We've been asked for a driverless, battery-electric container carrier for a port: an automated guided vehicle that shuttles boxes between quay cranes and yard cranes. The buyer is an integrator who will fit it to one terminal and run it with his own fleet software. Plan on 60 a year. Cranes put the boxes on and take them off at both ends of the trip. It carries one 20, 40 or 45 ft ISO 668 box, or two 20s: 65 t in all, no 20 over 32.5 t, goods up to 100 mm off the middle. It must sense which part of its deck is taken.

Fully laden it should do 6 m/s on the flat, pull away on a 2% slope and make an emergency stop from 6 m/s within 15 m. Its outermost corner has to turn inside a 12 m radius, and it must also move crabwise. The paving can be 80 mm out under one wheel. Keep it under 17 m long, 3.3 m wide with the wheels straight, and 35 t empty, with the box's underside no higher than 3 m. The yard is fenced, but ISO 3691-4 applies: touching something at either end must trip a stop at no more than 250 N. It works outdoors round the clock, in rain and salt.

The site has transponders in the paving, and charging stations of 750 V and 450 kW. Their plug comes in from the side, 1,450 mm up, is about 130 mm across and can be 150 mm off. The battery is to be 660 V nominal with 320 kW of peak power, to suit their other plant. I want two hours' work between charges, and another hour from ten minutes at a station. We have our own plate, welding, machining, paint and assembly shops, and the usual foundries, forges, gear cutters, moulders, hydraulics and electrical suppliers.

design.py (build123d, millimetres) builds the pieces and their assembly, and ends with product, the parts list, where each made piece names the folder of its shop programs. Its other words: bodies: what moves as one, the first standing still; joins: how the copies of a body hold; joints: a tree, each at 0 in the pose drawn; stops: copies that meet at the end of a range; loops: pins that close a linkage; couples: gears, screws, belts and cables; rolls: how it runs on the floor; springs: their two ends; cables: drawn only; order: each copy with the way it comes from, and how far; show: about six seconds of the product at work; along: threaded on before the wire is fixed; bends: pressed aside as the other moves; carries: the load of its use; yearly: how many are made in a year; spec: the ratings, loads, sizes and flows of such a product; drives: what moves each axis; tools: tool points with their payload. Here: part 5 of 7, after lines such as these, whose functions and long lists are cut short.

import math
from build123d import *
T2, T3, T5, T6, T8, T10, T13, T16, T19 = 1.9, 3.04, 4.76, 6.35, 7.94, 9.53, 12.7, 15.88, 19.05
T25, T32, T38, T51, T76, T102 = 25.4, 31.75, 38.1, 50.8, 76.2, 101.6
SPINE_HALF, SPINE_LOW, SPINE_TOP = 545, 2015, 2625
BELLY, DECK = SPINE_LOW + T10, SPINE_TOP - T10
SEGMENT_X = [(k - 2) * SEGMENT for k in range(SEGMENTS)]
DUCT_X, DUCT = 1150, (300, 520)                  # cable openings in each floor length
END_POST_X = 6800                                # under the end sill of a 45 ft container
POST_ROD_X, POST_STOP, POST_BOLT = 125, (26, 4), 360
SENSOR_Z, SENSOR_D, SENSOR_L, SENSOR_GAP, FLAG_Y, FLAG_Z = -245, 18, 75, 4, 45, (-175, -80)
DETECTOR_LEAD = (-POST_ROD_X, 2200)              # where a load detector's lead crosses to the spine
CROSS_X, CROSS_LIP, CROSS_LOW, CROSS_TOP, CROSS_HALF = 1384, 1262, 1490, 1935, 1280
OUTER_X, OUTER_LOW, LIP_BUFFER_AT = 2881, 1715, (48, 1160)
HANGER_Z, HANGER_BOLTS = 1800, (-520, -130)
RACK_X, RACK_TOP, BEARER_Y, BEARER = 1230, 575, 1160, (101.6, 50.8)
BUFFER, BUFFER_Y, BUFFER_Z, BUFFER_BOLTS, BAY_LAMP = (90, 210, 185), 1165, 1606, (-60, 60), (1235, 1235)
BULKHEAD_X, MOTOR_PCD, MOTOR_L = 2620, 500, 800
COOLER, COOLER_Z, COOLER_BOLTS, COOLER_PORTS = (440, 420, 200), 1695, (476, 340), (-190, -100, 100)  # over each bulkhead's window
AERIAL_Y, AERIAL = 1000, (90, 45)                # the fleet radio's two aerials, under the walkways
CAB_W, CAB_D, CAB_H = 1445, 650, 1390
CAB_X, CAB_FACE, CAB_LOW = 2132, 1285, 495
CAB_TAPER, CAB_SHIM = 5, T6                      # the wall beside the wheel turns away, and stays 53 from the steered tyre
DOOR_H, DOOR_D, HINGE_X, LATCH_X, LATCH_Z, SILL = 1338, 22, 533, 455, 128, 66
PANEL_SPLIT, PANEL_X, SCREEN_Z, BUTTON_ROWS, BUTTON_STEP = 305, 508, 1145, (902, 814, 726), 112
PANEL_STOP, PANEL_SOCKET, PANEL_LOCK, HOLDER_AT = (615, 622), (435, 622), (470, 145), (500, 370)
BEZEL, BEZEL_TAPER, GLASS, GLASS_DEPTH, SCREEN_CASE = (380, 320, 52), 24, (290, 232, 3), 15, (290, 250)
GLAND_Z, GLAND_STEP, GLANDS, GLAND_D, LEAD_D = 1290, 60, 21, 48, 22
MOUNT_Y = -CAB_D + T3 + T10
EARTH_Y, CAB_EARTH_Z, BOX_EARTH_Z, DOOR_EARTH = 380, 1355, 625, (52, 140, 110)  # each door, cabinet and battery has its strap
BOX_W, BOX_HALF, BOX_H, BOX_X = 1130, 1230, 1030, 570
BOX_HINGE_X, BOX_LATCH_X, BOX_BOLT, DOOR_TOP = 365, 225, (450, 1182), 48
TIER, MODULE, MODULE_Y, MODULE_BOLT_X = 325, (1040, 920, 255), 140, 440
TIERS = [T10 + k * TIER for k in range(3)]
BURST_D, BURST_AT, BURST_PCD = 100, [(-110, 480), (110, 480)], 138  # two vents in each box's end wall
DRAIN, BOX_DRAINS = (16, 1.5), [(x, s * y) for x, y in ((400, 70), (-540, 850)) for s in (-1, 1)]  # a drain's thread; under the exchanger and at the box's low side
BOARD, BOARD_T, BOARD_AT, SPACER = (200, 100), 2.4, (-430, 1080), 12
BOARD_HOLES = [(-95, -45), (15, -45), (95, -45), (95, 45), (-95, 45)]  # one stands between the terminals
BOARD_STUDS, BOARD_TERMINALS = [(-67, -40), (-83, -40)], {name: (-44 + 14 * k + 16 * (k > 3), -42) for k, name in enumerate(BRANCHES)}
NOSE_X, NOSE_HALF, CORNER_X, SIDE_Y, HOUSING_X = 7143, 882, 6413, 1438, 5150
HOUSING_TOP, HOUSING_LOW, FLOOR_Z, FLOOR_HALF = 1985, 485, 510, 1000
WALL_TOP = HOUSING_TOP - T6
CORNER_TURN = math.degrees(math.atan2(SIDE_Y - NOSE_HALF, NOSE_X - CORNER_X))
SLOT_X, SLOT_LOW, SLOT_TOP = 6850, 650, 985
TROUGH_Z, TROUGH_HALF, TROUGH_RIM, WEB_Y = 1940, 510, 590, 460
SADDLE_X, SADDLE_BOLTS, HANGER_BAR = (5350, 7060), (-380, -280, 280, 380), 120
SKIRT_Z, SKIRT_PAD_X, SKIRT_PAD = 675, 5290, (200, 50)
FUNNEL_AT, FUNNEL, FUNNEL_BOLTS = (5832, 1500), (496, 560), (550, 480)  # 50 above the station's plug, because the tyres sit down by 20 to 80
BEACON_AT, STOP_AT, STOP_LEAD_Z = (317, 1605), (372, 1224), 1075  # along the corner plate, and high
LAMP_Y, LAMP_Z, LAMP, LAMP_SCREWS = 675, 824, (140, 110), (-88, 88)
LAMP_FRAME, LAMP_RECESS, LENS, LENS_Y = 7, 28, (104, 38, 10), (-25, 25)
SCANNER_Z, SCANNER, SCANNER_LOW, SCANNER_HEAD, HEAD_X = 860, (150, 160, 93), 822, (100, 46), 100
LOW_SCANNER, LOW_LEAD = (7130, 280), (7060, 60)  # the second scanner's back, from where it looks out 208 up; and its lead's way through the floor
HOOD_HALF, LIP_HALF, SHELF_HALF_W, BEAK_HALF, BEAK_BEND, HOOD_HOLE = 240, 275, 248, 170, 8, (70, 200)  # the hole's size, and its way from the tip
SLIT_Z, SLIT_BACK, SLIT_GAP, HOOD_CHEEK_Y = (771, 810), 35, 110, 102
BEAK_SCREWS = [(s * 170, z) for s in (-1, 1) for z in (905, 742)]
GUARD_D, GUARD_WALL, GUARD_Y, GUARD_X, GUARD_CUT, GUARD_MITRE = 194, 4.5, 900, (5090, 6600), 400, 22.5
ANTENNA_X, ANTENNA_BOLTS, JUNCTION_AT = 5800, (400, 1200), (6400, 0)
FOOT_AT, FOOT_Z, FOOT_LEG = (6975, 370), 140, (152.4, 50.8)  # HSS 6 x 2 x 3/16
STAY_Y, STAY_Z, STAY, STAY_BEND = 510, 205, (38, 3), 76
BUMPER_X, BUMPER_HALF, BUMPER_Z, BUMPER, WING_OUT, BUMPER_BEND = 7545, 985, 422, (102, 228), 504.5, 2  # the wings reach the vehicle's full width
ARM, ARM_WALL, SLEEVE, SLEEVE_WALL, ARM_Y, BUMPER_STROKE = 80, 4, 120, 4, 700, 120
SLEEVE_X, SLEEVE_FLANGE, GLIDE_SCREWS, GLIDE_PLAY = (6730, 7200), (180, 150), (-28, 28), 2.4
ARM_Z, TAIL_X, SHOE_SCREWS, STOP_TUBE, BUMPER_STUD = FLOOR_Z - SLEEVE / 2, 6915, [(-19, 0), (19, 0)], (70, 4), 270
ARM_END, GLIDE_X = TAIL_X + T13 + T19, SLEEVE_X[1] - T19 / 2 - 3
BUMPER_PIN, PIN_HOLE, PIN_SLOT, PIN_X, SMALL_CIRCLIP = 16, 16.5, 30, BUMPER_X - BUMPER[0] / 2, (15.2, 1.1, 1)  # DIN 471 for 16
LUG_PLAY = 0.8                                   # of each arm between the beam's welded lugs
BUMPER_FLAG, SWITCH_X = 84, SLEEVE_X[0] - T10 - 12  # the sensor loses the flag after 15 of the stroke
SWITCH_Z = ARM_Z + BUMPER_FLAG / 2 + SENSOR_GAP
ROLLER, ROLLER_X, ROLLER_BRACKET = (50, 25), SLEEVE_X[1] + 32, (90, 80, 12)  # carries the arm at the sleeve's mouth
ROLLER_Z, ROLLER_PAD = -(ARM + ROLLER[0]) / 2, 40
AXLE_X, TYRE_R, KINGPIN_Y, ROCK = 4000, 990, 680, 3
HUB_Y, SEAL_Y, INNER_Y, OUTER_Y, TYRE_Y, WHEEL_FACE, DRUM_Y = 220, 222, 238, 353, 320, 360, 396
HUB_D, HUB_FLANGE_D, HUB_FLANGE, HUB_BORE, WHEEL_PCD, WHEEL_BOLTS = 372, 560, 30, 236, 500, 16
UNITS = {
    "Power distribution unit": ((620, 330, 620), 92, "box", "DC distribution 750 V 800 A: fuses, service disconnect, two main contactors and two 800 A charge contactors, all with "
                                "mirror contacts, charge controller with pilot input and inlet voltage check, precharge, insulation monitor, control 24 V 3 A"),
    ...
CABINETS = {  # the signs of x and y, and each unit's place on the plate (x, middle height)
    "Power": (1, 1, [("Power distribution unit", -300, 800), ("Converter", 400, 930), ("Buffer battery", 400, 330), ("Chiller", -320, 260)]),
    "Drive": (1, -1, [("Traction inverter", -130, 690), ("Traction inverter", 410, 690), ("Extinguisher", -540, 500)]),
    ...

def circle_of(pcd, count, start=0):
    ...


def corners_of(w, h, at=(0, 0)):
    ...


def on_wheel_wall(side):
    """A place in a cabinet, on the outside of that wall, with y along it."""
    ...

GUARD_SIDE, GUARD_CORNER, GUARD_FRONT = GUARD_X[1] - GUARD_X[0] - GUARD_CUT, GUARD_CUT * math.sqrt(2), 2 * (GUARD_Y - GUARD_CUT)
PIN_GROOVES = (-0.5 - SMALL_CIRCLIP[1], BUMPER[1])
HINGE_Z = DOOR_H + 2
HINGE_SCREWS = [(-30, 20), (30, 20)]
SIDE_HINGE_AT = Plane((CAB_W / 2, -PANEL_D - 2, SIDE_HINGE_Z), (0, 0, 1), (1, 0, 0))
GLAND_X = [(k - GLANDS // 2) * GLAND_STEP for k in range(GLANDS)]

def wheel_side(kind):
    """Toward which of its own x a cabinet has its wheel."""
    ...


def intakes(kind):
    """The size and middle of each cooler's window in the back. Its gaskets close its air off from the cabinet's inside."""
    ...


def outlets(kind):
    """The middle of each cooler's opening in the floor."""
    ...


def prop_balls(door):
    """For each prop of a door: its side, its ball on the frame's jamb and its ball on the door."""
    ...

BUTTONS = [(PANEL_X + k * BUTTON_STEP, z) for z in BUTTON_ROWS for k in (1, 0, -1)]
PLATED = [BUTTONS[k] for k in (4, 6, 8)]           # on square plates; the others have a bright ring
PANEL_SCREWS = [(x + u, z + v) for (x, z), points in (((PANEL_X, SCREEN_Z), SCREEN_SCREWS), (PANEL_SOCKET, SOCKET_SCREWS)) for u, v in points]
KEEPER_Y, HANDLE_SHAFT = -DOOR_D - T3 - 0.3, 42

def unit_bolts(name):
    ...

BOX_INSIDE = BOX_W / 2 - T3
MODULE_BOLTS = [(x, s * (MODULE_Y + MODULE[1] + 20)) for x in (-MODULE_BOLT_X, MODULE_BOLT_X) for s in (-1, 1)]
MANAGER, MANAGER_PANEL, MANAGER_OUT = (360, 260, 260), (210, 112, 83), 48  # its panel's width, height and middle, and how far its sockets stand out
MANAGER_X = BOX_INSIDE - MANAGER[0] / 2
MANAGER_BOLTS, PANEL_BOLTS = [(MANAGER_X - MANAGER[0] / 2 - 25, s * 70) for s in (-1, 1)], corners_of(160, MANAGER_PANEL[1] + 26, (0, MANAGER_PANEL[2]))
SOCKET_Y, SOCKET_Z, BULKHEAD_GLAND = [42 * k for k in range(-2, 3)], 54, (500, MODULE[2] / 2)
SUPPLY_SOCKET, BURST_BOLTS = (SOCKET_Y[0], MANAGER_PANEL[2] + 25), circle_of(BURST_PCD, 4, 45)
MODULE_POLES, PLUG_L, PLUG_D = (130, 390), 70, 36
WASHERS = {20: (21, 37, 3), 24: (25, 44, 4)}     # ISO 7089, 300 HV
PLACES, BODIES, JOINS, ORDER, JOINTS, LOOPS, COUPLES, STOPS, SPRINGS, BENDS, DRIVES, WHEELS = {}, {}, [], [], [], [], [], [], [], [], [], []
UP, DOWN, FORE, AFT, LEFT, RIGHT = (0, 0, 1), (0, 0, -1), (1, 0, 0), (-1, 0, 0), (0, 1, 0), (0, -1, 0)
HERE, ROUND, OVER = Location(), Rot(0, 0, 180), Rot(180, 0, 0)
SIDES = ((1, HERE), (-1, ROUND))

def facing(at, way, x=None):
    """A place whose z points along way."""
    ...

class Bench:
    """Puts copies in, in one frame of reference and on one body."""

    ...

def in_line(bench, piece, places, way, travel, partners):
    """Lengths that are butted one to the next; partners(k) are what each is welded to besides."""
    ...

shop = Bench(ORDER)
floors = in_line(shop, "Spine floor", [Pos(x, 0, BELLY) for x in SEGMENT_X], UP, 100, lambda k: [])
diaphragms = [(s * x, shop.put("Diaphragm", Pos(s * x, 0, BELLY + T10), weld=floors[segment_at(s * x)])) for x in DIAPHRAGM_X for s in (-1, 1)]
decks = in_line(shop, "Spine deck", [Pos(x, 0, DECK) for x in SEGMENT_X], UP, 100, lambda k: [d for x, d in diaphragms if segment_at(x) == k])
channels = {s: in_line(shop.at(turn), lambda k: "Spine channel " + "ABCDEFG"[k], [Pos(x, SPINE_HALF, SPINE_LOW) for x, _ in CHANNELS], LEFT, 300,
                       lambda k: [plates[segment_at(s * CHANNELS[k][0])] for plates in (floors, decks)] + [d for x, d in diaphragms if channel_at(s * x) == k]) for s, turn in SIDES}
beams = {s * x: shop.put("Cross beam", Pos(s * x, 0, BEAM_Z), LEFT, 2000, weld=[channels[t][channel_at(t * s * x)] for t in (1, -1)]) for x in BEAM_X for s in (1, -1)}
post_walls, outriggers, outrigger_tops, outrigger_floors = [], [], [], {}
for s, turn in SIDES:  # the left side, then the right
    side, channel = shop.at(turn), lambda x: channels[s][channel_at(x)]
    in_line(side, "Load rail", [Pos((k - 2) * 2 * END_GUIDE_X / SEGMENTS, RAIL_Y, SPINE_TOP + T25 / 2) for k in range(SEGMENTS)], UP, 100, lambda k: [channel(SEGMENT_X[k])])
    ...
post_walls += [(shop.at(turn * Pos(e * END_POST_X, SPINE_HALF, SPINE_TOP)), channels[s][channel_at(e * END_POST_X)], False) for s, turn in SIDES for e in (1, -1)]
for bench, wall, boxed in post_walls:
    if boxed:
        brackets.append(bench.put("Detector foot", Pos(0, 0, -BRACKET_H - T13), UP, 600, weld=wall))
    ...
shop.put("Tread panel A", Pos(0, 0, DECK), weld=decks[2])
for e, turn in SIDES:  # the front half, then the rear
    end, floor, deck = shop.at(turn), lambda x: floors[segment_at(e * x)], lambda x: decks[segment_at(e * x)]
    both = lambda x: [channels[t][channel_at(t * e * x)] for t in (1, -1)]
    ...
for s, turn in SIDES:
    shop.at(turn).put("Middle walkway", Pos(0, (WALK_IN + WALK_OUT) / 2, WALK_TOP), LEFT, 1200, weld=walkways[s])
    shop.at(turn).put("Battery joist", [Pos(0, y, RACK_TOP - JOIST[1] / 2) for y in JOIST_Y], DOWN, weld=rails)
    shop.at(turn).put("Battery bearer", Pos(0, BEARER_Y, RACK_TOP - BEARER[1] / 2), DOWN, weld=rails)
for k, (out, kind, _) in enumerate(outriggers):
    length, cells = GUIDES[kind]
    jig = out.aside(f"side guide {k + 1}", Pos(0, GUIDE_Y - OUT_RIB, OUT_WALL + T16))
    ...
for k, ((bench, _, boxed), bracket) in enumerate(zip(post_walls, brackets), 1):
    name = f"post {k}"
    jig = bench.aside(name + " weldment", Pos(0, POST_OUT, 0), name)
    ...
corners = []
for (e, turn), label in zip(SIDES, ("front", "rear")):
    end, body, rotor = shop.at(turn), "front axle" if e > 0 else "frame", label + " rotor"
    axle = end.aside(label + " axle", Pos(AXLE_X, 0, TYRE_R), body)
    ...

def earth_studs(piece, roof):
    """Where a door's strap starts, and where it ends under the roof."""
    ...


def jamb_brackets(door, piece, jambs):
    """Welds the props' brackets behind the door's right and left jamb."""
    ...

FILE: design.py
def hang_door(door, piece, hinges, latches, roof):
    """door: a bench at the door's lower edge; hinges: their places on it; roof: the height of the roof's underside."""
    jig = door.aside(f"door {len(hung_doors) + 1}")
    leaf = jig.put(piece, HERE)
    hung_doors.append((door, *earth_studs(piece, roof)))
    jig.put("Earth stud", facing(earth_studs(piece, roof)[0], RIGHT), RIGHT, 30, weld=leaf)
    for (s, upper, lower), stud in zip(prop_balls(piece), jamb_studs[len(hung_doors) - 1]):
        up = (upper - lower).normalized()
        place = Plane(upper, s * (Vector(FORE) - up * up.X), up).location
        prop = door.put(("Right " if s > 0 else "Left ") + ("light prop" if piece == "Battery door" else "door prop"), place, [(-16 * s, 0, 0), (0, 300, 0)], snap=stud)
        JOINS.append([prop, jig.put("Door bracket", Pos(lower), RIGHT, 30, weld=leaf), "snap"])
    for place in hinges:
        jig.put("Hinge", place, tuple((place * Pos(0, 0, 1)).position - place.position), 50, weld=leaf)
    if piece == "Panel door":
        jig.put("Side hinge", SIDE_HINGE_AT.location, FORE, 50, weld=leaf)
        hinges = [*hinges, SIDE_HINGE_AT.location]
        jig.put("Panel frame", Pos(HOLDER_AT[0], 0, HOLDER_AT[1]), LEFT, 50, weld=leaf)
        on_face = lambda at, out=0: facing((at[0], out, at[1]), LEFT, AFT)
        jig.put("Legend strip", [on_face((PANEL_X, z + 44)) for z in BUTTON_ROWS], LEFT, 50, glue=leaf)
        screen = on_face((PANEL_X, SCREEN_Z))
        jig.unit([("Operator screen", screen), ("Screen glass", screen * Pos(0, 0, BEZEL[2] - GLASS_DEPTH))], LEFT, 100)
        for name, points in (("Service socket", [PANEL_SOCKET]), ("Door handle", [PANEL_LOCK]), ("Panel stop button", [PANEL_STOP]),
                             ("Switch plate", PLATED), ("Button ring", [q for q in BUTTONS if q not in PLATED])):
            jig.put(name, [on_face(q) for q in points], LEFT, 100)
        for name, numbers in (("Red button", (0,)), ("Green button", (1, 3, 5)), ("Blue button", (2, 6, 8)), ("Key switch", (4,)), ("Green knob", (7,))):
            jig.put(name, [on_face(BUTTONS[k], T3) for k in numbers], LEFT, 100)
        jig.put("Ring nut", [on_face(q) * Pos(0, 0, -T3) for q in (*BUTTONS, PANEL_STOP, PANEL_LOCK)], RIGHT, 80)
        jig.screws("Screw M5x10", [(x, -T3, z) for x, z in PANEL_SCREWS], RIGHT)
    jig.put(piece + " gasket", HERE, RIGHT, 60, glue=leaf)
    door.take(jig, LEFT, 300)
    for place in hinges:
        door.at(place).screws("Screw M5x8", [(*q, 3) for q in HINGE_SCREWS], UP)
    for x in latches:
        latch, _ = door.unit([(part, facing((x, 0, LATCH_Z), LEFT, AFT)) for part in ("Latch", "Latch gasket")], [(0, 0, 14), (0, 100, 0)])
        JOINS.append([latch, leaf, "clamp"])


for e, turn in SIDES:
    end = shop.at(turn)
    for t in (1, -1):
        end.put("Bay buffer", Pos(CROSS_X - T8, t * BUFFER_Y, BUFFER_Z), AFT, 200)
        end.put("Lip buffer", Pos(OUTER_X + LIP_BUFFER_AT[0], t * LIP_BUFFER_AT[1], OUTER_LOW), DOWN, 30)
        end.put("Bay lamp", Pos(BAY_LAMP[0], t * BAY_LAMP[1], CROSS_LOW - T25), DOWN, 60)
        if e < 0:
            end.put("Radio aerial", Pos(BAY_LAMP[0], t * AERIAL_Y, CROSS_TOP - T8 - T25) * (HERE if t > 0 else ROUND), DOWN, 60)
    end.screws("Bolt M16x25", [(CROSS_X, t * BUFFER_Y + u, BUFFER_Z) for t in (1, -1) for u in BUFFER_BOLTS], FORE)

cabinets, unit_tops, hung_doors, jamb_studs = {}, {}, [], []
for kind, (e, s, units) in CABINETS.items():
    cabinet = shop.aside(kind + " cabinet", Pos(e * CAB_X, s * CAB_FACE, CAB_LOW) * (HERE if s > 0 else ROUND))
    shell, side = cabinet.put("Cabinet shell" if kind == "Drive" else kind + " cabinet shell", HERE), wheel_side(kind)
    if intakes(kind):
        floor = cabinet.put(kind + " cabinet floor", Pos(0, 0, T3 / 2), DOWN, weld=shell)
    else:
        floor = cabinet.put("Cabinet floor", Pos(0, 0, T3 / 2) * Rot(0, 90 - 90 * side, 0), DOWN, weld=shell)
    for at in outlets(kind):
        in_line(cabinet, "Air duct", [Pos(*at, T3) * half for _, half in SIDES], UP, 100, lambda k: [floor])
    cabinet.put(kind + " mounting plate", Pos(0, MOUNT_Y, 0), UP, CAB_H, weld=shell)
    frame = cabinet.put("Cabinet frame", HERE, LEFT, weld=[shell, floor])
    doors = {"Cabinet door": [frame, frame]}
    if kind == "Control":
        doors = {"Panel door": [frame], "Control door": [cabinet.put("Mullion", Pos(PANEL_SPLIT, 0, 0), LEFT, weld=frame), frame]}
    for door, jambs in doors.items():
        jamb_brackets(cabinet, door, jambs)
    roof = cabinet.put("Cabinet roof", HERE, UP, weld=[shell, frame])
    cabinet.put("Earth stud", [facing(earth_studs(door, CAB_H - T5)[1], DOWN) for door in doors], DOWN, 30, weld=roof)
    cabinet.put("Earth stud", facing((0, -CAB_D, CAB_EARTH_Z), RIGHT, UP), RIGHT, 30, weld=shell)
    cabinet.put("Grommet", [facing((x, -CAB_D, GLAND_Z), RIGHT) for x in GLAND_X], RIGHT, 20, press=shell)
    for name, x, z in units:
        copy = cabinet.put(name, Pos(x, MOUNT_Y, z), [(0, 300, 0), (-200, 0, 0), (0, 500, 0)] if name == "Safety controller" else LEFT, 800)
        cabinet.screws("Bolt M8x12", [(x + u, MOUNT_Y + 4, z + v) for u, v in unit_bolts(name)], LEFT)
        unit_tops[copy] = (kind, x, MOUNT_Y + UNITS[name][0][1] - (UNITS[name][0][0] / 2 if UNITS[name][2] == "bottle" else 45), z + UNITS[name][0][2] / 2 + 20)
    if kind == "Control":
        board = cabinet.at(facing((BOARD_AT[0], MOUNT_Y, BOARD_AT[1]), LEFT, AFT))
        board.put("Board spacer", [Pos(*q, 0) for q in BOARD_HOLES], UP, 30)
        board.put("Interface board", Pos(0, 0, SPACER), UP, 60)
        board.screws("Screw M4x8", [(*q, SPACER + BOARD_T) for q in BOARD_HOLES], UP)
    shop.take(cabinet, (0, s, 0), 1200)
    cabinets[kind] = hung = Bench(ORDER, cabinet.place)
    tapered = hung.at(on_wheel_wall(side))
    hung.screws("Bolt M16x25", [(-side * (CAB_W / 2 - T3), y, HANGER_Z - CAB_LOW) for y in HANGER_BOLTS], (side, 0, 0), then=[(60 * side, 0, -60), (0, CAB_D, 0)])
    tapered.put("Cabinet shim", Pos(side * CAB_SHIM / 2, 0, HANGER_Z - CAB_LOW), LEFT, CAB_D)
    tapered.screws("Bolt M16x30", [(-side * T3, y, HANGER_Z - CAB_LOW) for y in HANGER_BOLTS], (-side, 0, 0), then=[(-60 * side, 0, -60), (0, CAB_D, 0)])
    hinge = [facing((k * HINGE_X, 0, HINGE_Z), LEFT, AFT) for k in (-1, 0, 1)]
    if kind == "Control":
        hang_door(hung, "Panel door", hinge[2:], [], CAB_H - T5)
        hung.put("Lock cam", facing((PANEL_LOCK[0], KEEPER_Y, PANEL_LOCK[1]), LEFT, AFT), [(0, -80, 0), (0, 0, 30), (-500, 0, 0), (0, 400, 0)])
        hang_door(hung, "Control door", hinge[:2], [-LATCH_X], CAB_H - T5)
    else:
        hang_door(hung, "Cabinet door", hinge, [-LATCH_X, LATCH_X], CAB_H - T5)

boxes = []
for e, turn in SIDES:
    box = shop.aside(f"battery {e}", turn * Pos(BOX_X, 0, RACK_TOP))
    floor = box.put("Battery floor", HERE)
    walls = [box.put(piece, Pos(t * (BOX_INSIDE + T3 / 2), 0, 0), (t, 0, 0), weld=floor) for t, piece in ((1, "Battery end wall"), (-1, "Battery wall"))]
    under, webs = floor, []
    for z in TIERS[:-1]:
        webs.append(box.put("Battery bulkhead", Pos(0, 0, z), UP, 1000, weld=[under] + walls))
        under = box.put("Battery shelf", Pos(0, 0, z + TIER), UP, 1000, weld=[webs[-1]] + walls)
    frames = [box.at(half).put("Battery frame", Pos(0, BOX_HALF, 0), LEFT, weld=[floor] + walls) for _, half in SIDES]
    for frame, (_, half) in zip(frames, SIDES):
        jamb_brackets(box.at(half * Pos(0, BOX_HALF, 0)), "Battery door", [frame, frame])
    roof = box.put("Battery roof", Pos(0, 0, BOX_H), weld=walls + frames)
    for _, half in SIDES:
        box.at(half * Pos(0, BOX_HALF, 0)).put("Earth stud", facing(earth_studs("Battery door", BOX_H - T5)[1], DOWN), [(0, 0, -80), (0, 300, 0)], weld=roof)
    box.put("Earth stud", facing((BOX_W / 2, EARTH_Y, BOX_EARTH_Z), FORE), FORE, 30, weld=walls[0])
    for z, web in zip(TIERS, webs):
        box.put("Grommet", facing((BULKHEAD_GLAND[0], T3 / 2, z + BULKHEAD_GLAND[1]), LEFT), LEFT, 20, press=web)
    box.put("Battery manager", Pos(0, 0, TIERS[-1]), [(-150, 0, 0), (0, 1500, 0)])
    box.screws("Bolt M6x16", [(BOX_W / 2, y, TIERS[-1] + z) for y, z in PANEL_BOLTS], FORE)
    for at in BURST_AT:
        box.put("Burst vent", facing((BOX_W / 2, *at), FORE), FORE, 30)
        box.screws("Bolt M6x16", [(BOX_INSIDE, at[0] + u, at[1] + v) for u, v in BURST_BOLTS], AFT, then=[(-150, 0, 0), (0, math.copysign(1500, at[0]), 0)])
    box.screws("Bolt M8x20", [(*q, TIERS[-1] + 4) for q in MANAGER_BOLTS], UP)
    for q in MANAGER_BOLTS:
        box.put("Shelf nut", facing((*q, TIERS[-1] - T5), DOWN), [(0, 0, -40), (0, math.copysign(1500, q[1]), 0)])
    for _, half in SIDES:
        for z in TIERS:
            box.at(half).put("Battery module", Pos(0, MODULE_Y, z), [(0, 0, SILL - T10 + 4), (0, 1300, 0)] if z == TIERS[0] else LEFT, 1300)
        for name, tiers in (("Bolt M8x12", TIERS[:1]), ("Bolt M8x20", TIERS[1:])):
            box.at(half).screws(name, [(*q, z + 4) for z in tiers for q in MODULE_BOLTS if q[1] > 0], UP, then=[(0, 0, SILL)])
        box.at(half).put("Shelf nut", [facing((*q, z - T5), DOWN) for z in TIERS[1:] for q in MODULE_BOLTS if q[1] > 0], [(0, 0, -20), (0, 300, 0)])
    for _, half in SIDES:
        hang_door(box.at(half * Pos(0, BOX_HALF, 0)), "Battery door", [facing((k * BOX_HINGE_X, -DOOR_TOP - 2, BOX_H), UP, AFT) for k in (-1, 0, 1)],
                  [-BOX_LATCH_X, BOX_LATCH_X], BOX_H - T5)
    shop.take(box, LEFT, 3000)
    boxes.append(Bench(ORDER, box.place))
    boxes[-1].screws("Bolt M10x16", [(*q, -T5) for q in corners_of(2 * BOX_BOLT[0], 2 * BOX_BOLT[1])], DOWN, then=[(0, 0, -BEARER[1])])
    boxes[-1].put("Drain valve", [facing((*q, 0), DOWN) for q in BOX_DRAINS], DOWN, 200)

housings = {}

for (e, turn), label in zip(SIDES, ("front", "rear")):
    house = shop.aside(label + " housing", turn * Pos(NOSE_X, 0, 0))
    flip = lambda t, z: Pos(0, 0, z) * (HERE if t > 0 else OVER)
    floor = {1: house.put("Housing floor", flip(1, FLOOR_Z + T6 / 2))}
    floor[-1] = house.put("Housing floor", flip(-1, FLOOR_Z + T6 / 2), weld=floor[1])
    webs = [house.put("Housing web", Pos(0, t * WEB_Y, 0), weld=floor[t]) for t in (1, -1)]
    chin = house.put("Chin plate", HERE, FORE, weld=list(floor.values()))
    sill = house.put("Slot plate", Pos(0, 0, SLOT_LOW - T6), [(0, 0, 100), (500, 0, 0)], weld=chin)
    back = house.put("Slot wall", Pos(SLOT_X - NOSE_X, 0, 0), FORE, 500, weld=[sill] + webs)
    for t in (1, -1):
        house.put("Dimple back", Pos(SLOT_X - T6 - NOSE_X, t * WEB_Y, LAMP_Z), (0, t, 0), 100, weld=back)
    roof = house.put("Slot roof", Pos(0, 0, SLOT_TOP), FORE, 500, weld=back)
    nose = house.put("Nose plate", HERE, FORE, weld=[roof] + webs)
    bars = house.put("Hanger bar", [Pos(x - NOSE_X, 0, TROUGH_Z - T6) for x in SADDLE_X], UP, 100, weld=webs)
    trough = house.put("Housing trough", HERE, weld=[nose] + webs + bars)
    faces, sides, bevels = {}, {}, {}
    for t in (1, -1):
        normal = (math.sin(math.radians(CORNER_TURN)), t * math.cos(math.radians(CORNER_TURN)), 0)
        middle = Pos(CORNER_X - NOSE_X, t * SIDE_Y, 0) * Rot(0, 0, -t * CORNER_TURN) * Pos(0, -t * T6 / 2, 0)
        corner = bevels[t] = house.put("Corner plate", middle, normal, weld=[roof, sill, floor[t]])
        socket = e > 0 and t > 0
        sides[t] = house.put("Socket plate" if socket else "Ladder plate", Pos(0, SIDE_Y if t > 0 else T16 - SIDE_Y, 0), (0, t, 0), weld=corner)
        house.put("Edge angle", Pos(HOUSING_X - NOSE_X, t * (SIDE_Y - T16), 0) * flip(t, (WALL_TOP + 700) / 2), AFT, weld=sides[t])
        house.put("Skirt pad", Pos(SKIRT_PAD_X - NOSE_X, t * (SIDE_Y - SKIRT_PAD[1] / 2), SKIRT_Z), DOWN, 100, weld=sides[t])
        house.put("Housing top", flip(t, HOUSING_TOP - T6 / 2), weld=[corner, sides[t], nose, trough])
        faces[t] = lambda u, z, middle=middle, t=t: middle * facing((u, t * T6 / 2, z), (0, t, 0), (-t, 0, 0))
    house.put("Scanner hanger", Pos(LOW_SCANNER[0] - NOSE_X, 0, LOW_SCANNER[1]), DOWN, weld=list(floor.values()))
    front = house.put("Guard front", Pos(GUARD_X[1] - NOSE_X, 0, FLOOR_Z - GUARD_D / 2) * Rot(0, 0, 90), DOWN, weld=list(floor.values()))
    caps, tubes = {}, {}
    for t in (1, -1):
        guard = house.at(Pos(-NOSE_X, 0, 0) * flip(t, FLOOR_Z - GUARD_D / 2))
        bend = guard.put("Guard corner", Pos(GUARD_X[1] - GUARD_CUT / 2, GUARD_CUT / 2 - GUARD_Y, 0) * Rot(0, 0, 45), (0, 0, -t), weld=front)
        tube = guard.put("Guard side", Pos(GUARD_X[0] + GUARD_SIDE / 2, -GUARD_Y, 0), (0, 0, -t), weld=[bend, floor[-t]])
        guard.put("Guard cap", Pos(GUARD_X[0], -GUARD_Y, 0) * flip(t, 0), AFT, weld=tube)
        leg = house.put("Foot leg", Pos(FOOT_AT[0] - NOSE_X, t * FOOT_AT[1], FOOT_Z + T10), DOWN, weld=floor[t])
        house.put("Foot stay", Pos(FOOT_AT[0] - NOSE_X, t * STAY_Y, FLOOR_Z) * (HERE if t > 0 else ROUND), DOWN, weld=[leg, floor[t]])
        house.put("Foot plate", Pos(FOOT_AT[0] - NOSE_X, t * FOOT_AT[1], FOOT_Z), DOWN, weld=leg)
        jig = house.aside(f"{label} sleeve {t}", Pos(SLEEVE_X[0] - NOSE_X, t * ARM_Y, ARM_Z))
        caps[t] = jig.put("Sleeve cap", HERE)
        tubes[t] = jig.put("Stop tube", facing((0, 0, 0), FORE), FORE, 50, weld=caps[t])
        sleeve = jig.put("Bumper sleeve", HERE, FORE, 100, weld=caps[t])
        house.take(jig, DOWN, 400, weld=[(sleeve, floor[t])])
        mouth = house.at(Pos(0, t * ARM_Y, FLOOR_Z))
        flange = mouth.put("Sleeve flange", HERE, DOWN, 200, weld=[sleeve, floor[t]])
        house.put("Roller pad", Pos(SLEEVE_X[1] - NOSE_X, t * ARM_Y, ARM_Z - SLEEVE / 2), DOWN, 50, weld=sleeve)
        mouth.put("Sleeve gusset", [Pos(-T13, u * (SLEEVE + T10) / 2, 0) for u in (1, -1)], DOWN, weld=[flange, sleeve, floor[t]])
    house.put("Transponder antenna", Pos(ANTENNA_X - NOSE_X, 0, FLOOR_Z), DOWN)
    house.screws("Bolt M10x25", [(x + ANTENNA_X - NOSE_X, y, FLOOR_Z + T6) for x, y in corners_of(*ANTENNA_BOLTS)], UP)
    house.put("Junction box", Pos(JUNCTION_AT[0] - NOSE_X, 0, FLOOR_Z + T6), UP, 200)
    house.screws("Bolt M6x10", [(JUNCTION_AT[0] - NOSE_X, t * 215, FLOOR_Z + T6 + 4) for t in (1, -1)], UP, then=[(0, 0, 100)])
    house.put("Laser scanner", Pos(SLOT_X - NOSE_X, 0, SCANNER_Z), FORE, 500)
    house.screws("Bolt M8x20", [(SLOT_X - NOSE_X - T6, t * 55, SCANNER_Z) for t in (1, -1)], AFT)
    house.put("Laser scanner", Pos(LOW_SCANNER[0] - NOSE_X, 0, LOW_SCANNER[1]), FORE, 500)
    house.screws("Bolt M8x25", [(LOW_SCANNER[0] - NOSE_X - T13, t * 55, LOW_SCANNER[1]) for t in (-1, 1)], AFT)
    for t in (1, -1):  # the scanner's lead passes the first
        house.put("Small grommet", facing((LOW_LEAD[0] - NOSE_X, t * LOW_LEAD[1], FLOOR_Z), DOWN), DOWN, 20, press=floor[t])
    beak = house.aside(label + " scanner guard", Pos(SLOT_X - NOSE_X, 0, 0))
    cheeks = beak.put("Hood cheek", [Pos(0, t * HOOD_CHEEK_Y, 0) for t in (1, -1)], UP, 100, weld=beak.put("Scanner lip", HERE))
    shelf = beak.put("Scanner shelf", Pos(0, 0, SLIT_Z[0]), FORE, 400, weld=cheeks)
    beak.put("Slit wall", [Pos(SLIT_BACK, t * (SHELF_HALF_W - 3 + SLIT_GAP / 2) / 2, (sum(SLIT_Z) - T5) / 2) for t in (1, -1)], FORE, 400, weld=shelf)
    beak.put("Scanner shelf", Pos(0, 0, SLIT_Z[1]), FORE, 400, weld=cheeks)
    beak.put("Scanner hood", HERE, UP, 150, weld=cheeks)
    house.take(beak, FORE, 500)
    house.screws("Screw M6x12", [(SLOT_X - NOSE_X - T6, *q) for q in BEAK_SCREWS], AFT)
    for t in (1, -1):
        lamp = house.at(facing((SLOT_X - NOSE_X - T6, t * LAMP_Y, LAMP_Z), FORE))
        lamp.unit([("End lamp", HERE), *[("End lamp lens", Pos(0, v, T6 - LAMP_RECESS)) for v in LENS_Y]], DOWN, 100)
        lamp.screws("Screw M6x10", [(u, 0, -4) for u in LAMP_SCREWS], DOWN)
        house.put("Proximity sensor", Pos(SWITCH_X - NOSE_X, t * ARM_Y, SWITCH_Z), UP, 30)
        house.put("Sensor nut", Pos(SWITCH_X - NOSE_X, t * ARM_Y, FLOOR_Z + T6), UP, SENSOR_L + 15)
        for piece, at in (("Beacon", BEACON_AT), ("Stop box", STOP_AT)):
            face = house.at(faces[t](*at))
            face.put(piece, HERE, UP, 50)
            face.screws("Screw M6x16", [(u, 0, -T6) for u in (-35, 35)], DOWN)
        face.put("Stop button", Pos(0, 0, 115), UP, 50)
        face.put("Small grommet", Pos(0, STOP_LEAD_Z - STOP_AT[1], 0), UP, 20, press=bevels[t])
    if e > 0:
        socket = house.at(facing((FUNNEL_AT[0] - NOSE_X, SIDE_Y - T16, FUNNEL_AT[1]), LEFT, AFT))
        socket.put("Charging socket", HERE, [(0, 0, -100), (1200, 0, 0)])
        socket.screws("Bolt M10x20", [(*q, -6) for q in corners_of(*FUNNEL_BOLTS)], DOWN)
    shop.take(house, DOWN, 2000)
    housings[e] = hung = Bench(ORDER, house.place)
    for x in SADDLE_X:
        bolts, way_out = [(x - NOSE_X, y, TROUGH_Z - T6 - T19 - WASHERS[20][2]) for y in SADDLE_BOLTS], (HOUSING_X - 350 - x, 0, -40)
        hung.put("Washer M20", [Pos(q) for q in bolts], [(0, 0, -65), way_out])
        hung.screws("Bolt M20x60", bolts, DOWN, then=[way_out])
    hung.faces = faces

    name, arms, end = label + " bumper", {}, shop.at(turn)
    for t in (1, -1):
        slide = arms[t] = f"{name} {'left' if t * e > 0 else 'right'} arm"
        line = end.at(Pos(0, t * ARM_Y, ARM_Z))
        spring = line.put("Bumper spring", facing((SLEEVE_X[0], 0, 0), FORE), FORE, 600)
        jig = line.aside(slide + " set", HERE, slide)
        arm = jig.put("Bumper arm", Pos(ARM_END, 0, 0))
        jig.put("Arm plug", Pos(ARM_END, 0, 0), AFT, weld=arm)
        shoe = jig.put("Tail shoe", Pos(TAIL_X, 0, 0), AFT, 30)
        jig.screws("Screw M6x20", [(TAIL_X, *q) for q in SHOE_SCREWS], AFT)
        jig.put("Bumper stud", facing((ARM_END, 0, 0), FORE), AFT, 40)
        jig.put("Arm glide", Pos(GLIDE_X, 0, 0), FORE, 400, "frame")
        line.take(jig, FORE, 600)
        line.screws("Cap screw M8x16", [(GLIDE_X, y, SLEEVE / 2) for y in GLIDE_SCREWS], UP)
        roller = slide + " roller"
        _, wheel = line.unit([("Roller bracket", Pos(ROLLER_X, 0, ROLLER_Z)), ("Arm roller", facing((ROLLER_X, -ROLLER[1] / 2, ROLLER_Z), LEFT), roller)], DOWN, 100)
        line.screws("Bolt M8x20", [(GLIDE_X, y, -SLEEVE / 2 - T10 - ROLLER_BRACKET[2]) for y in GLIDE_SCREWS], DOWN)
        line.joint(roller, "frame", roller, (ROLLER_X, 0, ROLLER_Z), LEFT)
        COUPLES.append({"follows": roller, "drive": slide, "between": [wheel, arm], "friction": True})
        flag = line.put("Bumper flag", facing((SLEEVE_X[0] - T10, 0, 0), AFT), AFT, 60, slide)
        line.put("Stud nut", facing((SLEEVE_X[0] - T10 - T19, 0, 0), AFT), AFT, 40, slide)
        line.joint(slide, "frame", slide, (ARM_END, 0, 0), AFT, "slide", range=[0, BUMPER_STROKE], holds_by="load")
        STOPS += [{"joint": slide, "at": 0, "between": [flag, caps[t]]}, {"joint": slide, "at": BUMPER_STROKE, "between": [shoe, tubes[t]]}]
        SPRINGS.append({"copy": spring, "from": ["frame", line.point((SLEEVE_X[0], 0, 0))], "to": [slide, line.point((TAIL_X, 0, 0))]})
    bumper = end.aside(name + " weldment", HERE, name)
    beam = bumper.put("Bumper beam", Pos(PIN_X, 0, BUMPER_Z))
    lugs = bumper.put("Bumper lug", [Pos(PIN_X, t * ARM_Y, ARM_Z + z) for t in (1, -1) for z in (ARM / 2, -ARM / 2 - LUG_PLAY - T5)], AFT, 120, weld=beam)
    bumper.put("Bumper back", Pos(BUMPER_X - BUMPER[0], 0, BUMPER_Z), AFT, 50, weld=[beam] + lugs)
    for t in (1, -1):
        half = bumper.at(flip(t, BUMPER_Z))
        swept = half.at(Pos(BUMPER_X, BUMPER_HALF, 0) * Rot(0, 0, 45))
        wing = swept.put("Bumper wing", Pos(-BUMPER[0] / 2, 0, 0), LEFT, weld=beam)
        swept.put("Wing back", Pos(-BUMPER[0], 0, 0), AFT, 50, weld=wing)
        half.put("Bumper cap", Pos(BUMPER_X - WING_OUT - BUMPER[0] / math.sqrt(2), BUMPER_HALF + WING_OUT - T2 / 2, 0), LEFT, 50, weld=wing)
    end.take(bumper, FORE, 200)
    for t, slide in arms.items():
        stem = end.at(Pos(PIN_X, t * ARM_Y, BUMPER_Z - BUMPER[1] / 2), slide)
        pin = stem.put("Bumper pin", HERE, UP, 260)
        for z, way in zip(PIN_GROOVES, (DOWN, UP)):
            stem.put("Small circlip", Pos(0, 0, z), way, 20, snap=pin)
    end.joint(name, arms[-1], name, (PIN_X, -ARM_Y, ARM_Z), UP)
    end.loop(name, arms[1], (PIN_X, ARM_Y, ARM_Z), UP, type="slot", along=end.way(LEFT))

for corner in corners:
    hub = Bench(ORDER, corner["bench"].place, corner["wheel"])
    jig = hub.aside(corner["name"] + " tyre set", Pos(0, 0, TYRE_Y))
    rim = jig.put("Rim", HERE)
    WHEELS.append([corner["name"] + " wheel", jig.put("Tyre", HERE, UP, 700, press=rim)])
    jig.put("Rim flange", HERE, UP, 200, press=rim)
    hub.take(jig, UP, 1000)
    hub.screws("Bolt M20x50", [(*q, WHEEL_FACE + 20) for q in circle_of(WHEEL_PCD, WHEEL_BOLTS)], UP)


# ---- Cables and hoses

CABLES = []
ORANGE, BLACK, OIL, WATER, EARTH = "orange rubber", "black rubber", "dark grey rubber", "blue rubber", "green rubber"
LANE_Z, GLAND_LEVEL, FORE_DUCT = DECK - 530, CAB_LOW + GLAND_Z, SEGMENT_X[3] - DUCT_X
MOTOR_TOP, BOX_LEVEL, COOLER_LOW = TYRE_R + 380, RACK_TOP + TIERS[-1] + SOCKET_Z, COOLER_Z - COOLER[1] / 2 - 25
DISTRIBUTION, CHILLER, VALVES, VEHICLE, SAFETY = "Power distribution unit-1", "Chiller-1", "Valve block-1", "Vehicle controller-1", "Safety controller-1"
SUCTION_HOSE, MAIN_HOSE = 64, 38  # outside: DN51 to the pump, and DN25 from it and back to the tank; their bends are steel elbows
# Each lane's place across the spine's floor: oil, battery and motor leads on the right; signals, coolant and charging leads on the left. Some have a second level below
LOWER = -26
LANES = dict(supply=34, distribution=47, inverters=(58, 70), battery_bus=81, encoders=(91, 101), trunk=114, sensors=range(126, 162, 7), lamps=(168, 175), coolant=(222, 198),
             charge=(198, 236), charge_earth=168, hoses=(-30, -44, -58, -76, -96, -116, -136), pump=-160, resolver=-176, motor=-201, battery=-239)


def cable(d, finish, corners):
    """Bent to four diameters round each corner; a corner that names a body is a wide, free loop from the body before to that one."""
    points, body, through = [Vector(*c[:3]) for c in corners], "frame", []
    ways = [(b - a).normalized() for a, b in zip(points, points[1:])]
    reach = [0, *((12 if len(c) > 3 else 4) * d * math.tan(math.radians(a.get_angle(b)) / 2) for c, a, b in zip(corners[1:], ways, ways[1:])), 0]
    room = [min(1, ((b - a).length - 1) / max(u + v, 1)) for a, b, u, v in zip(points, points[1:], reach, reach[1:])]
    mark = lambda p, way: through.append([body, [round(v, 1) for v in p], [round(v, 4) for v in way]])
    mark(points[0], ways[0])
    for k in range(1, len(points) - 1):
        if (length := reach[k] * min(room[k - 1:k + 1])) > 0.5:
            mark(points[k] - ways[k - 1] * length, ways[k - 1])
            body = corners[k][3] if len(corners[k]) > 3 else body
            mark(points[k] + ways[k] * length, ways[k])
    mark(points[-1], ways[-1])
    CABLES.append({"d": d, "finish": finish, "through": through})


def on(bench, *corners):
    return [(*bench.point(c[:3]), *c[3:]) for c in corners]


def leave(unit, gland, out=140, start=None):
    """From a unit's sockets up to the gland at that x of its cabinet, and out at the back; start: the socket's x, if it isn't under the gland."""
    kind, _, y, z = unit_tops[unit]
    rise = [(gland, y, z), (gland, y, GLAND_Z)] if start is None else [(start, y, z), (gland, y, GLAND_Z)]
    return on(cabinets[kind], *rise, (gland, -CAB_D - out, GLAND_Z))


def link(d, finish, a, b, at=(0, 0), over=None, front=None, out=0):
    """Between two units of a cabinet: over them, or out in front of what stands above; out moves the first socket toward the door."""
    (kind, xa, ya, za), (_, xb, yb, zb) = unit_tops[a], unit_tops[b]
    xa, ya, xb, rise = xa + at[0], ya + out, xb + at[1], 4.5 * d
    top = over or max(za, zb) + rise
    way = [(xa, ya, za + rise), (xa, front, za + rise), (xa, front, top)] if front else [(xa, ya, top)]
    cable(d, finish, on(cabinets[kind], (xa, ya, za), *way, (xb, yb, top), (xb, yb, zb)))


def spine(start, end, y, low=GLAND_LEVEL, level=0):
    """Up through one floor opening, along a lane, and down through another."""
    return [(start, y, GLAND_LEVEL), (start, y, LANE_Z + level), (end, y, LANE_Z + level), (end, y, low)]


def battery(e, socket, x):
    """The way from x to a socket of a battery manager: coolant, plus, bus, minus, coolant."""
    return [(x, e * SOCKET_Y[socket], BOX_LEVEL), (e * (BOX_X + BOX_INSIDE + MANAGER_OUT), e * SOCKET_Y[socket], BOX_LEVEL)]


def cooler(e, port, y, low=MOTOR_TOP):
    """From a port under a drive cooler (its plug, then the two hoses) down, and aside to y."""
    x, at = e * (BULKHEAD_X - COOLER[2] / 2), -e * COOLER_PORTS[port]
    return [(x, at, COOLER_LOW), (x, at, low), (x, y, low)][:2 + (y is not None)]


def motor(x, y, level):
    return [(x, y, level), (x, y, MOTOR_TOP)]


def toward(e):
    """Where a thin cable from the rear cabinets enters the spine to run to that end."""
    return -FORE_DUCT + 85 * e


# 660 V and coolant
for socket, gland, start, low in ((1, 0, -45, 1540), (3, 60, -15, 1480)):
    x, y = FORE_DUCT - 180 + gland, CAB_FACE - CAB_D - 140
    cable(24, ORANGE, leave(DISTRIBUTION, gland, start=start) + [(CAB_X + gland, y, low), (x, y, low), (x, SOCKET_Y[socket], low)] + battery(1, socket, x))
for socket, gland, level in ((1, -540, 0), (3, -480, LOWER)):
    x = -FORE_DUCT + 40 - 1.5 * level
    cable(24, ORANGE, leave(DISTRIBUTION, gland) + spine(CAB_X + gland, x, LANES["battery"], 1600, level) + battery(-1, socket, x))
for unit, gland in (("Traction inverter-1", -60), ("Traction inverter-2", -240)):
    cable(34, ORANGE, leave(DISTRIBUTION, gland, start=min(gland, -80)) + leave(unit, -gland)[::-1])
cable(38, ORANGE, leave("Traction inverter-1", -60) + motor(CAB_X + 60, -60, GLAND_LEVEL))
cable(38, ORANGE, leave("Traction inverter-2", 420) + spine(CAB_X - 420, -FORE_DUCT, LANES["motor"], 1650) + motor(-CAB_X - 60, -60, 1650))
cable(8, BLACK, leave("Traction inverter-1", -126) + motor(CAB_X + 126, -110, GLAND_LEVEL))
cable(8, BLACK, leave("Traction inverter-2", 366) + spine(CAB_X - 366, -FORE_DUCT - 70, LANES["resolver"], 1720) + motor(-CAB_X - 126, -110, 1720))
cable(20, ORANGE, leave(DISTRIBUTION, -300, 600) + spine(FORE_DUCT + 115, -FORE_DUCT + 85, LANES["pump"]) + leave("Pump unit-1", -540)[::-1])
for gland, y, side in zip((-420, -360), LANES["charge"], (-1, 1)):
    plug = (FUNNEL_AT[0] + 24 * side, SIDE_Y - T16 - 480, FUNNEL_AT[1])
    cable(34, ORANGE, leave(DISTRIBUTION, gland) + spine(CAB_X + gland, SEGMENT_X[4] + 25 * side, y, 1000)
          + [(6500 - 50 * side, y, 1000), (6500 - 50 * side, 700 - 25 * side, 1000), (plug[0], 625, 1000 + 50 * side), (plug[0], 625, plug[2]), plug])
plug = (FUNNEL_AT[0], SIDE_Y - T16 - 480, FUNNEL_AT[1] + 45)  # its earth and pilot
y = LANES["charge_earth"]
cable(16, EARTH, leave(DISTRIBUTION, -168) + [(CAB_X - 168, y, GLAND_LEVEL), (FORE_DUCT + 130, y, GLAND_LEVEL + 130)] + spine(FORE_DUCT + 130, SEGMENT_X[4] - 70, y, 940)[1:]
      + [(6390, y, 940), (6390, 560, 940), (plug[0], 560, 940), (plug[0], 560, plug[2]), plug])
link(14, ORANGE, "Converter-1", DISTRIBUTION, (-100, 275), 1230)
link(12, ORANGE, CHILLER, DISTRIBUTION, (285, 265), 1200)
link(16, BLACK, "Buffer battery-1", "Converter-1", (-10, 90))
cable(20, WATER, leave(CHILLER, -600, CAB_FACE - CAB_D - SOCKET_Y[4]) + battery(1, 4, CAB_X - 600))
cable(20, WATER, battery(1, 0, FORE_DUCT - 40)[::-1] + [(FORE_DUCT - 40, SOCKET_Y[0], 1600), (FORE_DUCT - 78, LANES["coolant"][0], 1600)]
      + spine(FORE_DUCT - 78, toward(1), LANES["coolant"][0], 1560)[1:] + battery(-1, 0, toward(1)))
cable(20, WATER, battery(-1, 4, toward(1) + 90)[::-1] + [(toward(1) + 90, -SOCKET_Y[4], 1600), (toward(1) - 30, LANES["coolant"][1], 1600)]
      + spine(toward(1) - 30, FORE_DUCT + 60, LANES["coolant"][1])[1:] + leave(CHILLER, -120)[::-1])
for e, _ in SIDES:
    for port, t in ((1, 1), (2, -1))[:1 + (e < 0)]:
        x = e * (BULKHEAD_X - COOLER[2] - 65)
        cable(20, WATER, cooler(e, port, None) + [(x, e * t * 180, MOTOR_TOP), (x, e * t * 180, 1540)] + motor(e * (CAB_X - 70), e * t * 120, 1540))
way = leave("Traction inverter-2", 600)[::-1]
cable(20, WATER, cooler(1, 2, way[0][1]) + [(*way[0][:2], MOTOR_TOP)] + way)
link(16, WATER, "Traction inverter-2", "Traction inverter-1", (-215, 222), 1200)
cable(20, WATER, leave("Traction inverter-1", 0) + motor(CAB_X, -110, GLAND_LEVEL))
for box in boxes:  # six modules in series, and each one's cell bus; all plugs are angled, and are reached from the doors
    (near, far), front, gap, over = MODULE_POLES, MODULE_Y + MODULE[1] + PLUG_L - 13, (MODULE[0] / 2 + BOX_INSIDE) / 2, TIERS[-1] + MODULE[2] + 50
    pole = lambda x, s, tier, side=0, up=0: (x + side * PLUG_D / 2, s * front, TIERS[tier] + MODULE[2] / 2 + up * PLUG_D / 2)
    half = lambda s: [pole(far, s, 0, 1), pole(gap, s, 0), *[(x, s * y, TIERS[0] + BULKHEAD_GLAND[1]) for x, y in ((gap, MODULE_Y - 10), (BULKHEAD_GLAND[0], 50))]]
    cable(20, ORANGE, on(box, *half(1), *half(-1)[::-1]))
    for s in (1, -1):
        for d, finish, x, z, to in ((20, ORANGE, -far, over + 20, far), (6, BLACK, near, over - 10, MANAGER_X - 130)):
            cable(d, finish, on(box, pole(x, s, 2, up=1), (x, s * front, z), (to, s * 80, z), (to, s * 80, TIERS[-1] + MANAGER[2])))
        for tier, bus in enumerate((near, -near)):  # each link crosses to the next module's other pole, in front of the bus lead
            across = [(x, s * (front + PLUG_D), TIERS[tier] + (MODULE[2] + TIER) / 2) for x in (-far, far)]
            cable(20, ORANGE, on(box, pole(-far, s, tier, up=1), *across, pole(far, s, tier + 1, up=-1)))
            cable(6, BLACK, on(box, pole(bus, s, tier, up=1), pole(bus, s, tier + 1, up=-1)))

# Earth straps
for door, leaf, roof in hung_doors:
    cable(6, EARTH, on(door, (leaf[0], leaf[1] - 18, leaf[2]), (*roof[:2], leaf[2]), (*roof[:2], roof[2] - 18)))
for cabinet in cabinets.values():
    cable(12, EARTH, on(cabinet, (0, -CAB_D - 18, CAB_EARTH_Z), (0, EARTH_Y - CAB_FACE, CAB_EARTH_Z), (0, EARTH_Y - CAB_FACE, BELLY - CAB_LOW - 18)))
for box in boxes:
    middle = (BOX_W / 2 + CROSS_LIP - BOX_X) / 2
    cable(12, EARTH, on(box, *[(x, EARTH_Y, BOX_EARTH_Z + z) for x, z in ((BOX_W / 2 + 18, 0), (middle, 0), (middle, 200), (CROSS_LIP - BOX_X - 18, 200))]))

# 24 V and control
board = cabinets["Control"].at(facing((BOARD_AT[0], MOUNT_Y + SPACER + 6, BOARD_AT[1]), LEFT, AFT))
terminal = lambda x, drop, out: on(board, (x + 2.5, -47, 0), (x + 2.5, -drop, 0), (x + 2.5, -drop, out))
control, branches = cabinets["Control"], {}
cable(14, BLACK, leave("Converter-1", 300) + spine(FORE_DUCT - 85, toward(1), LANES["supply"])
      + on(control, (-360, -CAB_D - 140, GLAND_Z), (-360, MOUNT_Y + 140, GLAND_Z)) + terminal(BOARD_STUDS[0][0] - 5.5, 120, 122)[::-1])
for k, (name, (x, _)) in enumerate(BOARD_TERMINALS.items()):
    low, out = 160 + 10 * k, 230 + 10 * k
    branches[name] = lambda to, top, x=x, low=low, out=out: terminal(x, low, out) + on(control, *[(to, MOUNT_Y + SPACER + 6 + out, z) for z in (BOARD_AT[1] - low, top)])
for name, unit, along in (("safety", SAFETY, -20), ("vehicle", VEHICLE, 55), ("navigation", "Navigation computer-1", 0), ("radio", "Fleet radio-1", -50)):
    _, x, y, z = unit_tops[unit]
    cable(7, BLACK, branches[name](x + along, z + 70) + on(control, (x + along, y, z + 70), (x + along, y, z)))
cable(7, BLACK, branches["panel"](PANEL_X - 60, SCREEN_Z + 60) + on(control, (PANEL_X - 60, -60, SCREEN_Z + 60)))
through = lambda name, gland: branches[name](gland, GLAND_Z) + on(control, (gland, -CAB_D - 140, GLAND_Z))
past_cooler = -CAB_X - 200
cable(8, BLACK, through("valves", -600) + [(past_cooler, s * 420, GLAND_LEVEL) for s in (1, -1)] + leave(VALVES, 592)[::-1])
cable(10, BLACK, leave("Converter-1", 420) + [(CAB_X + 420, CAB_FACE - CAB_D - 140, 1400)] + cooler(1, 0, 330, 1400)[::-1])
cable(10, BLACK, leave("Converter-1", 360) + spine(FORE_DUCT - 70, toward(1) - 15, LANES["supply"], 1430, LOWER) + [(toward(1) - 15, -330, 1430)] + cooler(-1, 0, -330, 1400)[::-1])
to_manager = lambda e, z: [(e * (CROSS_X + 56), e * SUPPLY_SOCKET[0], z), *[(e * x, e * SUPPLY_SOCKET[0], RACK_TOP + TIERS[-1] + SUPPLY_SOCKET[1]) for x in (CROSS_X + 56, BOX_X + BOX_INSIDE + MANAGER_OUT)]]
cable(8, BLACK, leave("Converter-1", 474) + [(CAB_X + 474, CAB_FACE - CAB_D - 140, 1440), (CROSS_X + 56, 300, 1440)] + to_manager(1, 1440))
cable(8, BLACK, leave("Converter-1", 486) + [(CAB_X + 150, 400, GLAND_LEVEL)] + spine(FORE_DUCT - 55, toward(1) - 30, LANES["battery_bus"], 1620, LOWER) + to_manager(-1, 1620))
link(8, BLACK, "Converter-1", DISTRIBUTION, (-70, 200), 1260)
link(8, BLACK, CHILLER, DISTRIBUTION, (-250, -270), 1200)  # the chiller's 24 V and bus
link(10, BLACK, VEHICLE, SAFETY, (70, -108), 1240)
link(10, BLACK, "Navigation computer-1", VEHICLE, (-110, -108))
link(8, BLACK, "Fleet radio-1", "Navigation computer-1", (0, 100), 780)
cable(8, BLACK, leave(VEHICLE, -194) + spine(toward(1), FORE_DUCT - 85, LANES["distribution"]) + leave(DISTRIBUTION, -180)[::-1])
cable(8, BLACK, leave(VEHICLE, -185) + spine(toward(1), FORE_DUCT - 85, LANES["battery_bus"], 1450) + battery(1, 2, FORE_DUCT - 85))
cable(8, BLACK, leave(VEHICLE, -175) + [(toward(1) + 130, 0, GLAND_LEVEL)] + battery(-1, 2, toward(1) + 130))
cable(10, BLACK, leave(SAFETY, 372) + [(372 - CAB_X, -440, GLAND_LEVEL)] + leave(VALVES, 606)[::-1])
cable(8, BLACK, leave(SAFETY, 414, start=324) + spine(toward(1), FORE_DUCT - 85, LANES["distribution"], level=LOWER) + leave(DISTRIBUTION, -191)[::-1])
cable(8, BLACK, leave(SAFETY, 426, start=336) + leave("Pump unit-1", -474)[::-1])
cable(8, BLACK, leave(VEHICLE, 0) + leave("Pump unit-1", -486)[::-1])
for s, gland in ((1, 546), (-1, 534)):
    x, z = -BAY_LAMP[0], CROSS_TOP - T8 - T25 - 12
    cable(7, BLACK, leave("Fleet radio-1", gland) + [(gland - CAB_X, s * 400, GLAND_LEVEL), (x, s * 400, GLAND_LEVEL), (x, s * 500, z), (x, s * (AERIAL_Y - AERIAL[0] / 2 - 15), z)])
for y, gland, unit, far in zip(LANES["inverters"], (348, 360), ("Traction inverter-1", "Traction inverter-2"), (-114, 354)):
    cable(10, BLACK, leave(SAFETY, gland) + spine(toward(1), FORE_DUCT - 85, y) + leave(unit, far)[::-1])
for k, (e, s) in enumerate((e, s) for e in (1, -1) for s in (1, -1)):
    lamp, y = (e * BAY_LAMP[0], s * BAY_LAMP[1]), LANES["lamps"][k % 2]
    way = spine(toward(1), FORE_DUCT - 85, y, GLAND_LEVEL + 35) if e > 0 else []
    cable(6, BLACK, leave(VEHICLE, -130 + 7 * k) + way + [(e * (CROSS_X + 90), s * 450, GLAND_LEVEL + 35), (lamp[0], s * 450, GLAND_LEVEL + 35), (lamp[0], s * 450, CROSS_LOW + 70),
                                                           (*lamp, CROSS_LOW + 70), (*lamp, CROSS_LOW - T25 + 28)])

for k, (bench, _, boxed) in enumerate(post_walls[:-4]):  # the end posts' leads go to the junction boxes
    start = on(bench, (POST_ROD_X, FLAG_Y - SENSOR_GAP - SENSOR_L - 12, SENSOR_Z))
    if boxed:
        start += on(bench, (POST_ROD_X, -100, SENSOR_Z), (POST_ROD_X, -100, DETECTOR_LEAD[1] - SPINE_TOP))
    x, side, z = start[-1]
    e, y = 1 if x > toward(0) else -1, LANES["sensors"][k % 3 + 3 * (side < 0)] if abs(x) > 1000 else LANES["sensors"][3 * (side < 0)] - 3.5 * (x < 0)
    cable(6, BLACK, leave(SAFETY, 165 + 60 * (k // 6) + 6 * (k % 6)) + spine(toward(e), x, y, z) + start[::-1])
panel = lambda at, y: (at[0], y, at[1])
for k, at in enumerate([*BUTTONS, PANEL_SOCKET]):
    plug, y = (PANEL_X + 25 * k - 110, SCREEN_Z - 100), -130 - 7 * k
    cable(5, BLACK, on(cabinets["Control"], panel(at, -45 if at in BUTTONS else -40), panel(at, y), panel(plug, y), panel(plug, -60)))
for at, depth, along in (((PANEL_X, SCREEN_Z + 60), -60, 80), (PANEL_STOP, -25, 60)):
    _, x, y, z = unit_tops[SAFETY]
    cable(8, BLACK, on(cabinets["Control"], panel(at, depth), panel(at, -260), (x + along, -360, 1240), (x + along, y + 14, 1240), (x + along, y + 14, z)))

for e, house in housings.items():
    box = lambda x, y, z: on(house, (JUNCTION_AT[0] - NOSE_X + x, y, z), (JUNCTION_AT[0] - NOSE_X + x, y, FLOOR_Z + T6 + 110))
    at = lambda *corners: on(house, *[(x - NOSE_X, y, z) for x, y, z in corners])
    cable(14, BLACK, leave(SAFETY, 300 + 8 * e) + spine(toward(e), e * (SEGMENT_X[4] - 85), LANES["trunk"], 800) + box(-50, e * LANES["trunk"], 800))
    cable(9, BLACK, through("front I/O" if e > 0 else "rear I/O", -510 + 30 * e) + spine(toward(e), e * (SEGMENT_X[4] - 65), LANES["trunk"], 830, LOWER) + box(-25, e * LANES["trunk"], 830))
    cable(10, BLACK, at((ANTENNA_X, 200, FLOOR_Z + 20), (ANTENNA_X, 200, 720)) + box(-50, 160, 720))
    cable(10, BLACK, at((SLOT_X - T6, 0, SCANNER_Z)) + box(50, 0, SCANNER_Z))
    (x, z), (u, v) = LOW_SCANNER, LOW_LEAD
    cable(10, BLACK, at((x - T6, 0, z), (u, 0, z), (u, v, z + 80), (u, v, 580), (6700, v, 580), (6700, v, 700)) + box(50, 110, 700))
    for t in (1, -1):  # the end posts' sensors
        x, y, z, duct = END_POST_X + t * POST_ROD_X, t * 120, SPINE_TOP + SENSOR_Z, SEGMENT_X[4] + 60
        cable(6, BLACK, at((x, t * (SPINE_HALF + FLAG_Y - SENSOR_GAP - SENSOR_L - 12), z), (x, y, z), (x, y, LANE_Z), (duct, y, LANE_Z), (duct, y, 870)) + box(-25, t * 40, 870))
    for t in (1, -1):
        cable(8, BLACK, at((SLOT_X - T6 - 60, t * LAMP_Y, LAMP_Z), (6680, t * LAMP_Y, LAMP_Z), (6680, t * 300, LAMP_Z)) + box(50, t * 60, LAMP_Z))
        cable(6, BLACK, at((SWITCH_X, t * ARM_Y, SWITCH_Z + SENSOR_L + 12), (SWITCH_X, t * ARM_Y, 750), (6640, t * 560, 750), (6640, t * 300, 750)) + box(50, t * 160, 750))
        beacon, stop = house.at(house.faces[t](*BEACON_AT)), house.at(house.faces[t](*STOP_AT))
        drop = STOP_LEAD_Z - STOP_AT[1]
        cable(8, BLACK, on(beacon, (0, 0, -T6), (0, 0, -120)) + at((6600, t * 1000, 900), (6600, t * 300, 900)) + box(15, t * 90, 900))
        cable(8, BLACK, on(stop, (0, -85, 45), (0, drop, 45), (0, drop, -120)) + at((6600, t * 900, 860), (6600, t * 300, 860)) + box(15, t * 130, 860))

# Oil, and the leads to the axles
link(SUCTION_HOSE, OIL, "Pump unit-1", "Oil tank-1", (30, -210), 1070, out=30)
link(MAIN_HOSE, OIL, "Pump unit-1", VALVES, (25, -226), 1240, out=-40)
(_, x, y, z), (_, _, back, top) = unit_tops["Oil tank-1"], unit_tops[VALVES]
under = top - 20 - UNITS["Valve block"][0][2]  # the return leaves the valve block's underside
cable(MAIN_HOSE, OIL, on(cabinets["Hydraulic"], (x, back, under), (x, back, under - 110), (x, y, z + 110), (x, y, z)))
for k in range(4):
    link(12, OIL, f"Accumulator-{k + 1}", VALVES, (0, -40 + 60 * k), 1165 + 14 * k, -250 if k < 2 else None)
hose = lambda e, k, x, low: leave(VALVES, 180 + 60 * k - 9.5 * e) + spine(toward(e), e * x, LANES["hoses"][k], low)
for e, _ in SIDES:
    cable(13, OIL, hose(e, 0, BULKHEAD_X + 150, 1600) + [(e * (BULKHEAD_X + 105), 0, 1420), (e * (BULKHEAD_X + 105), 0, TYRE_R + 290)])
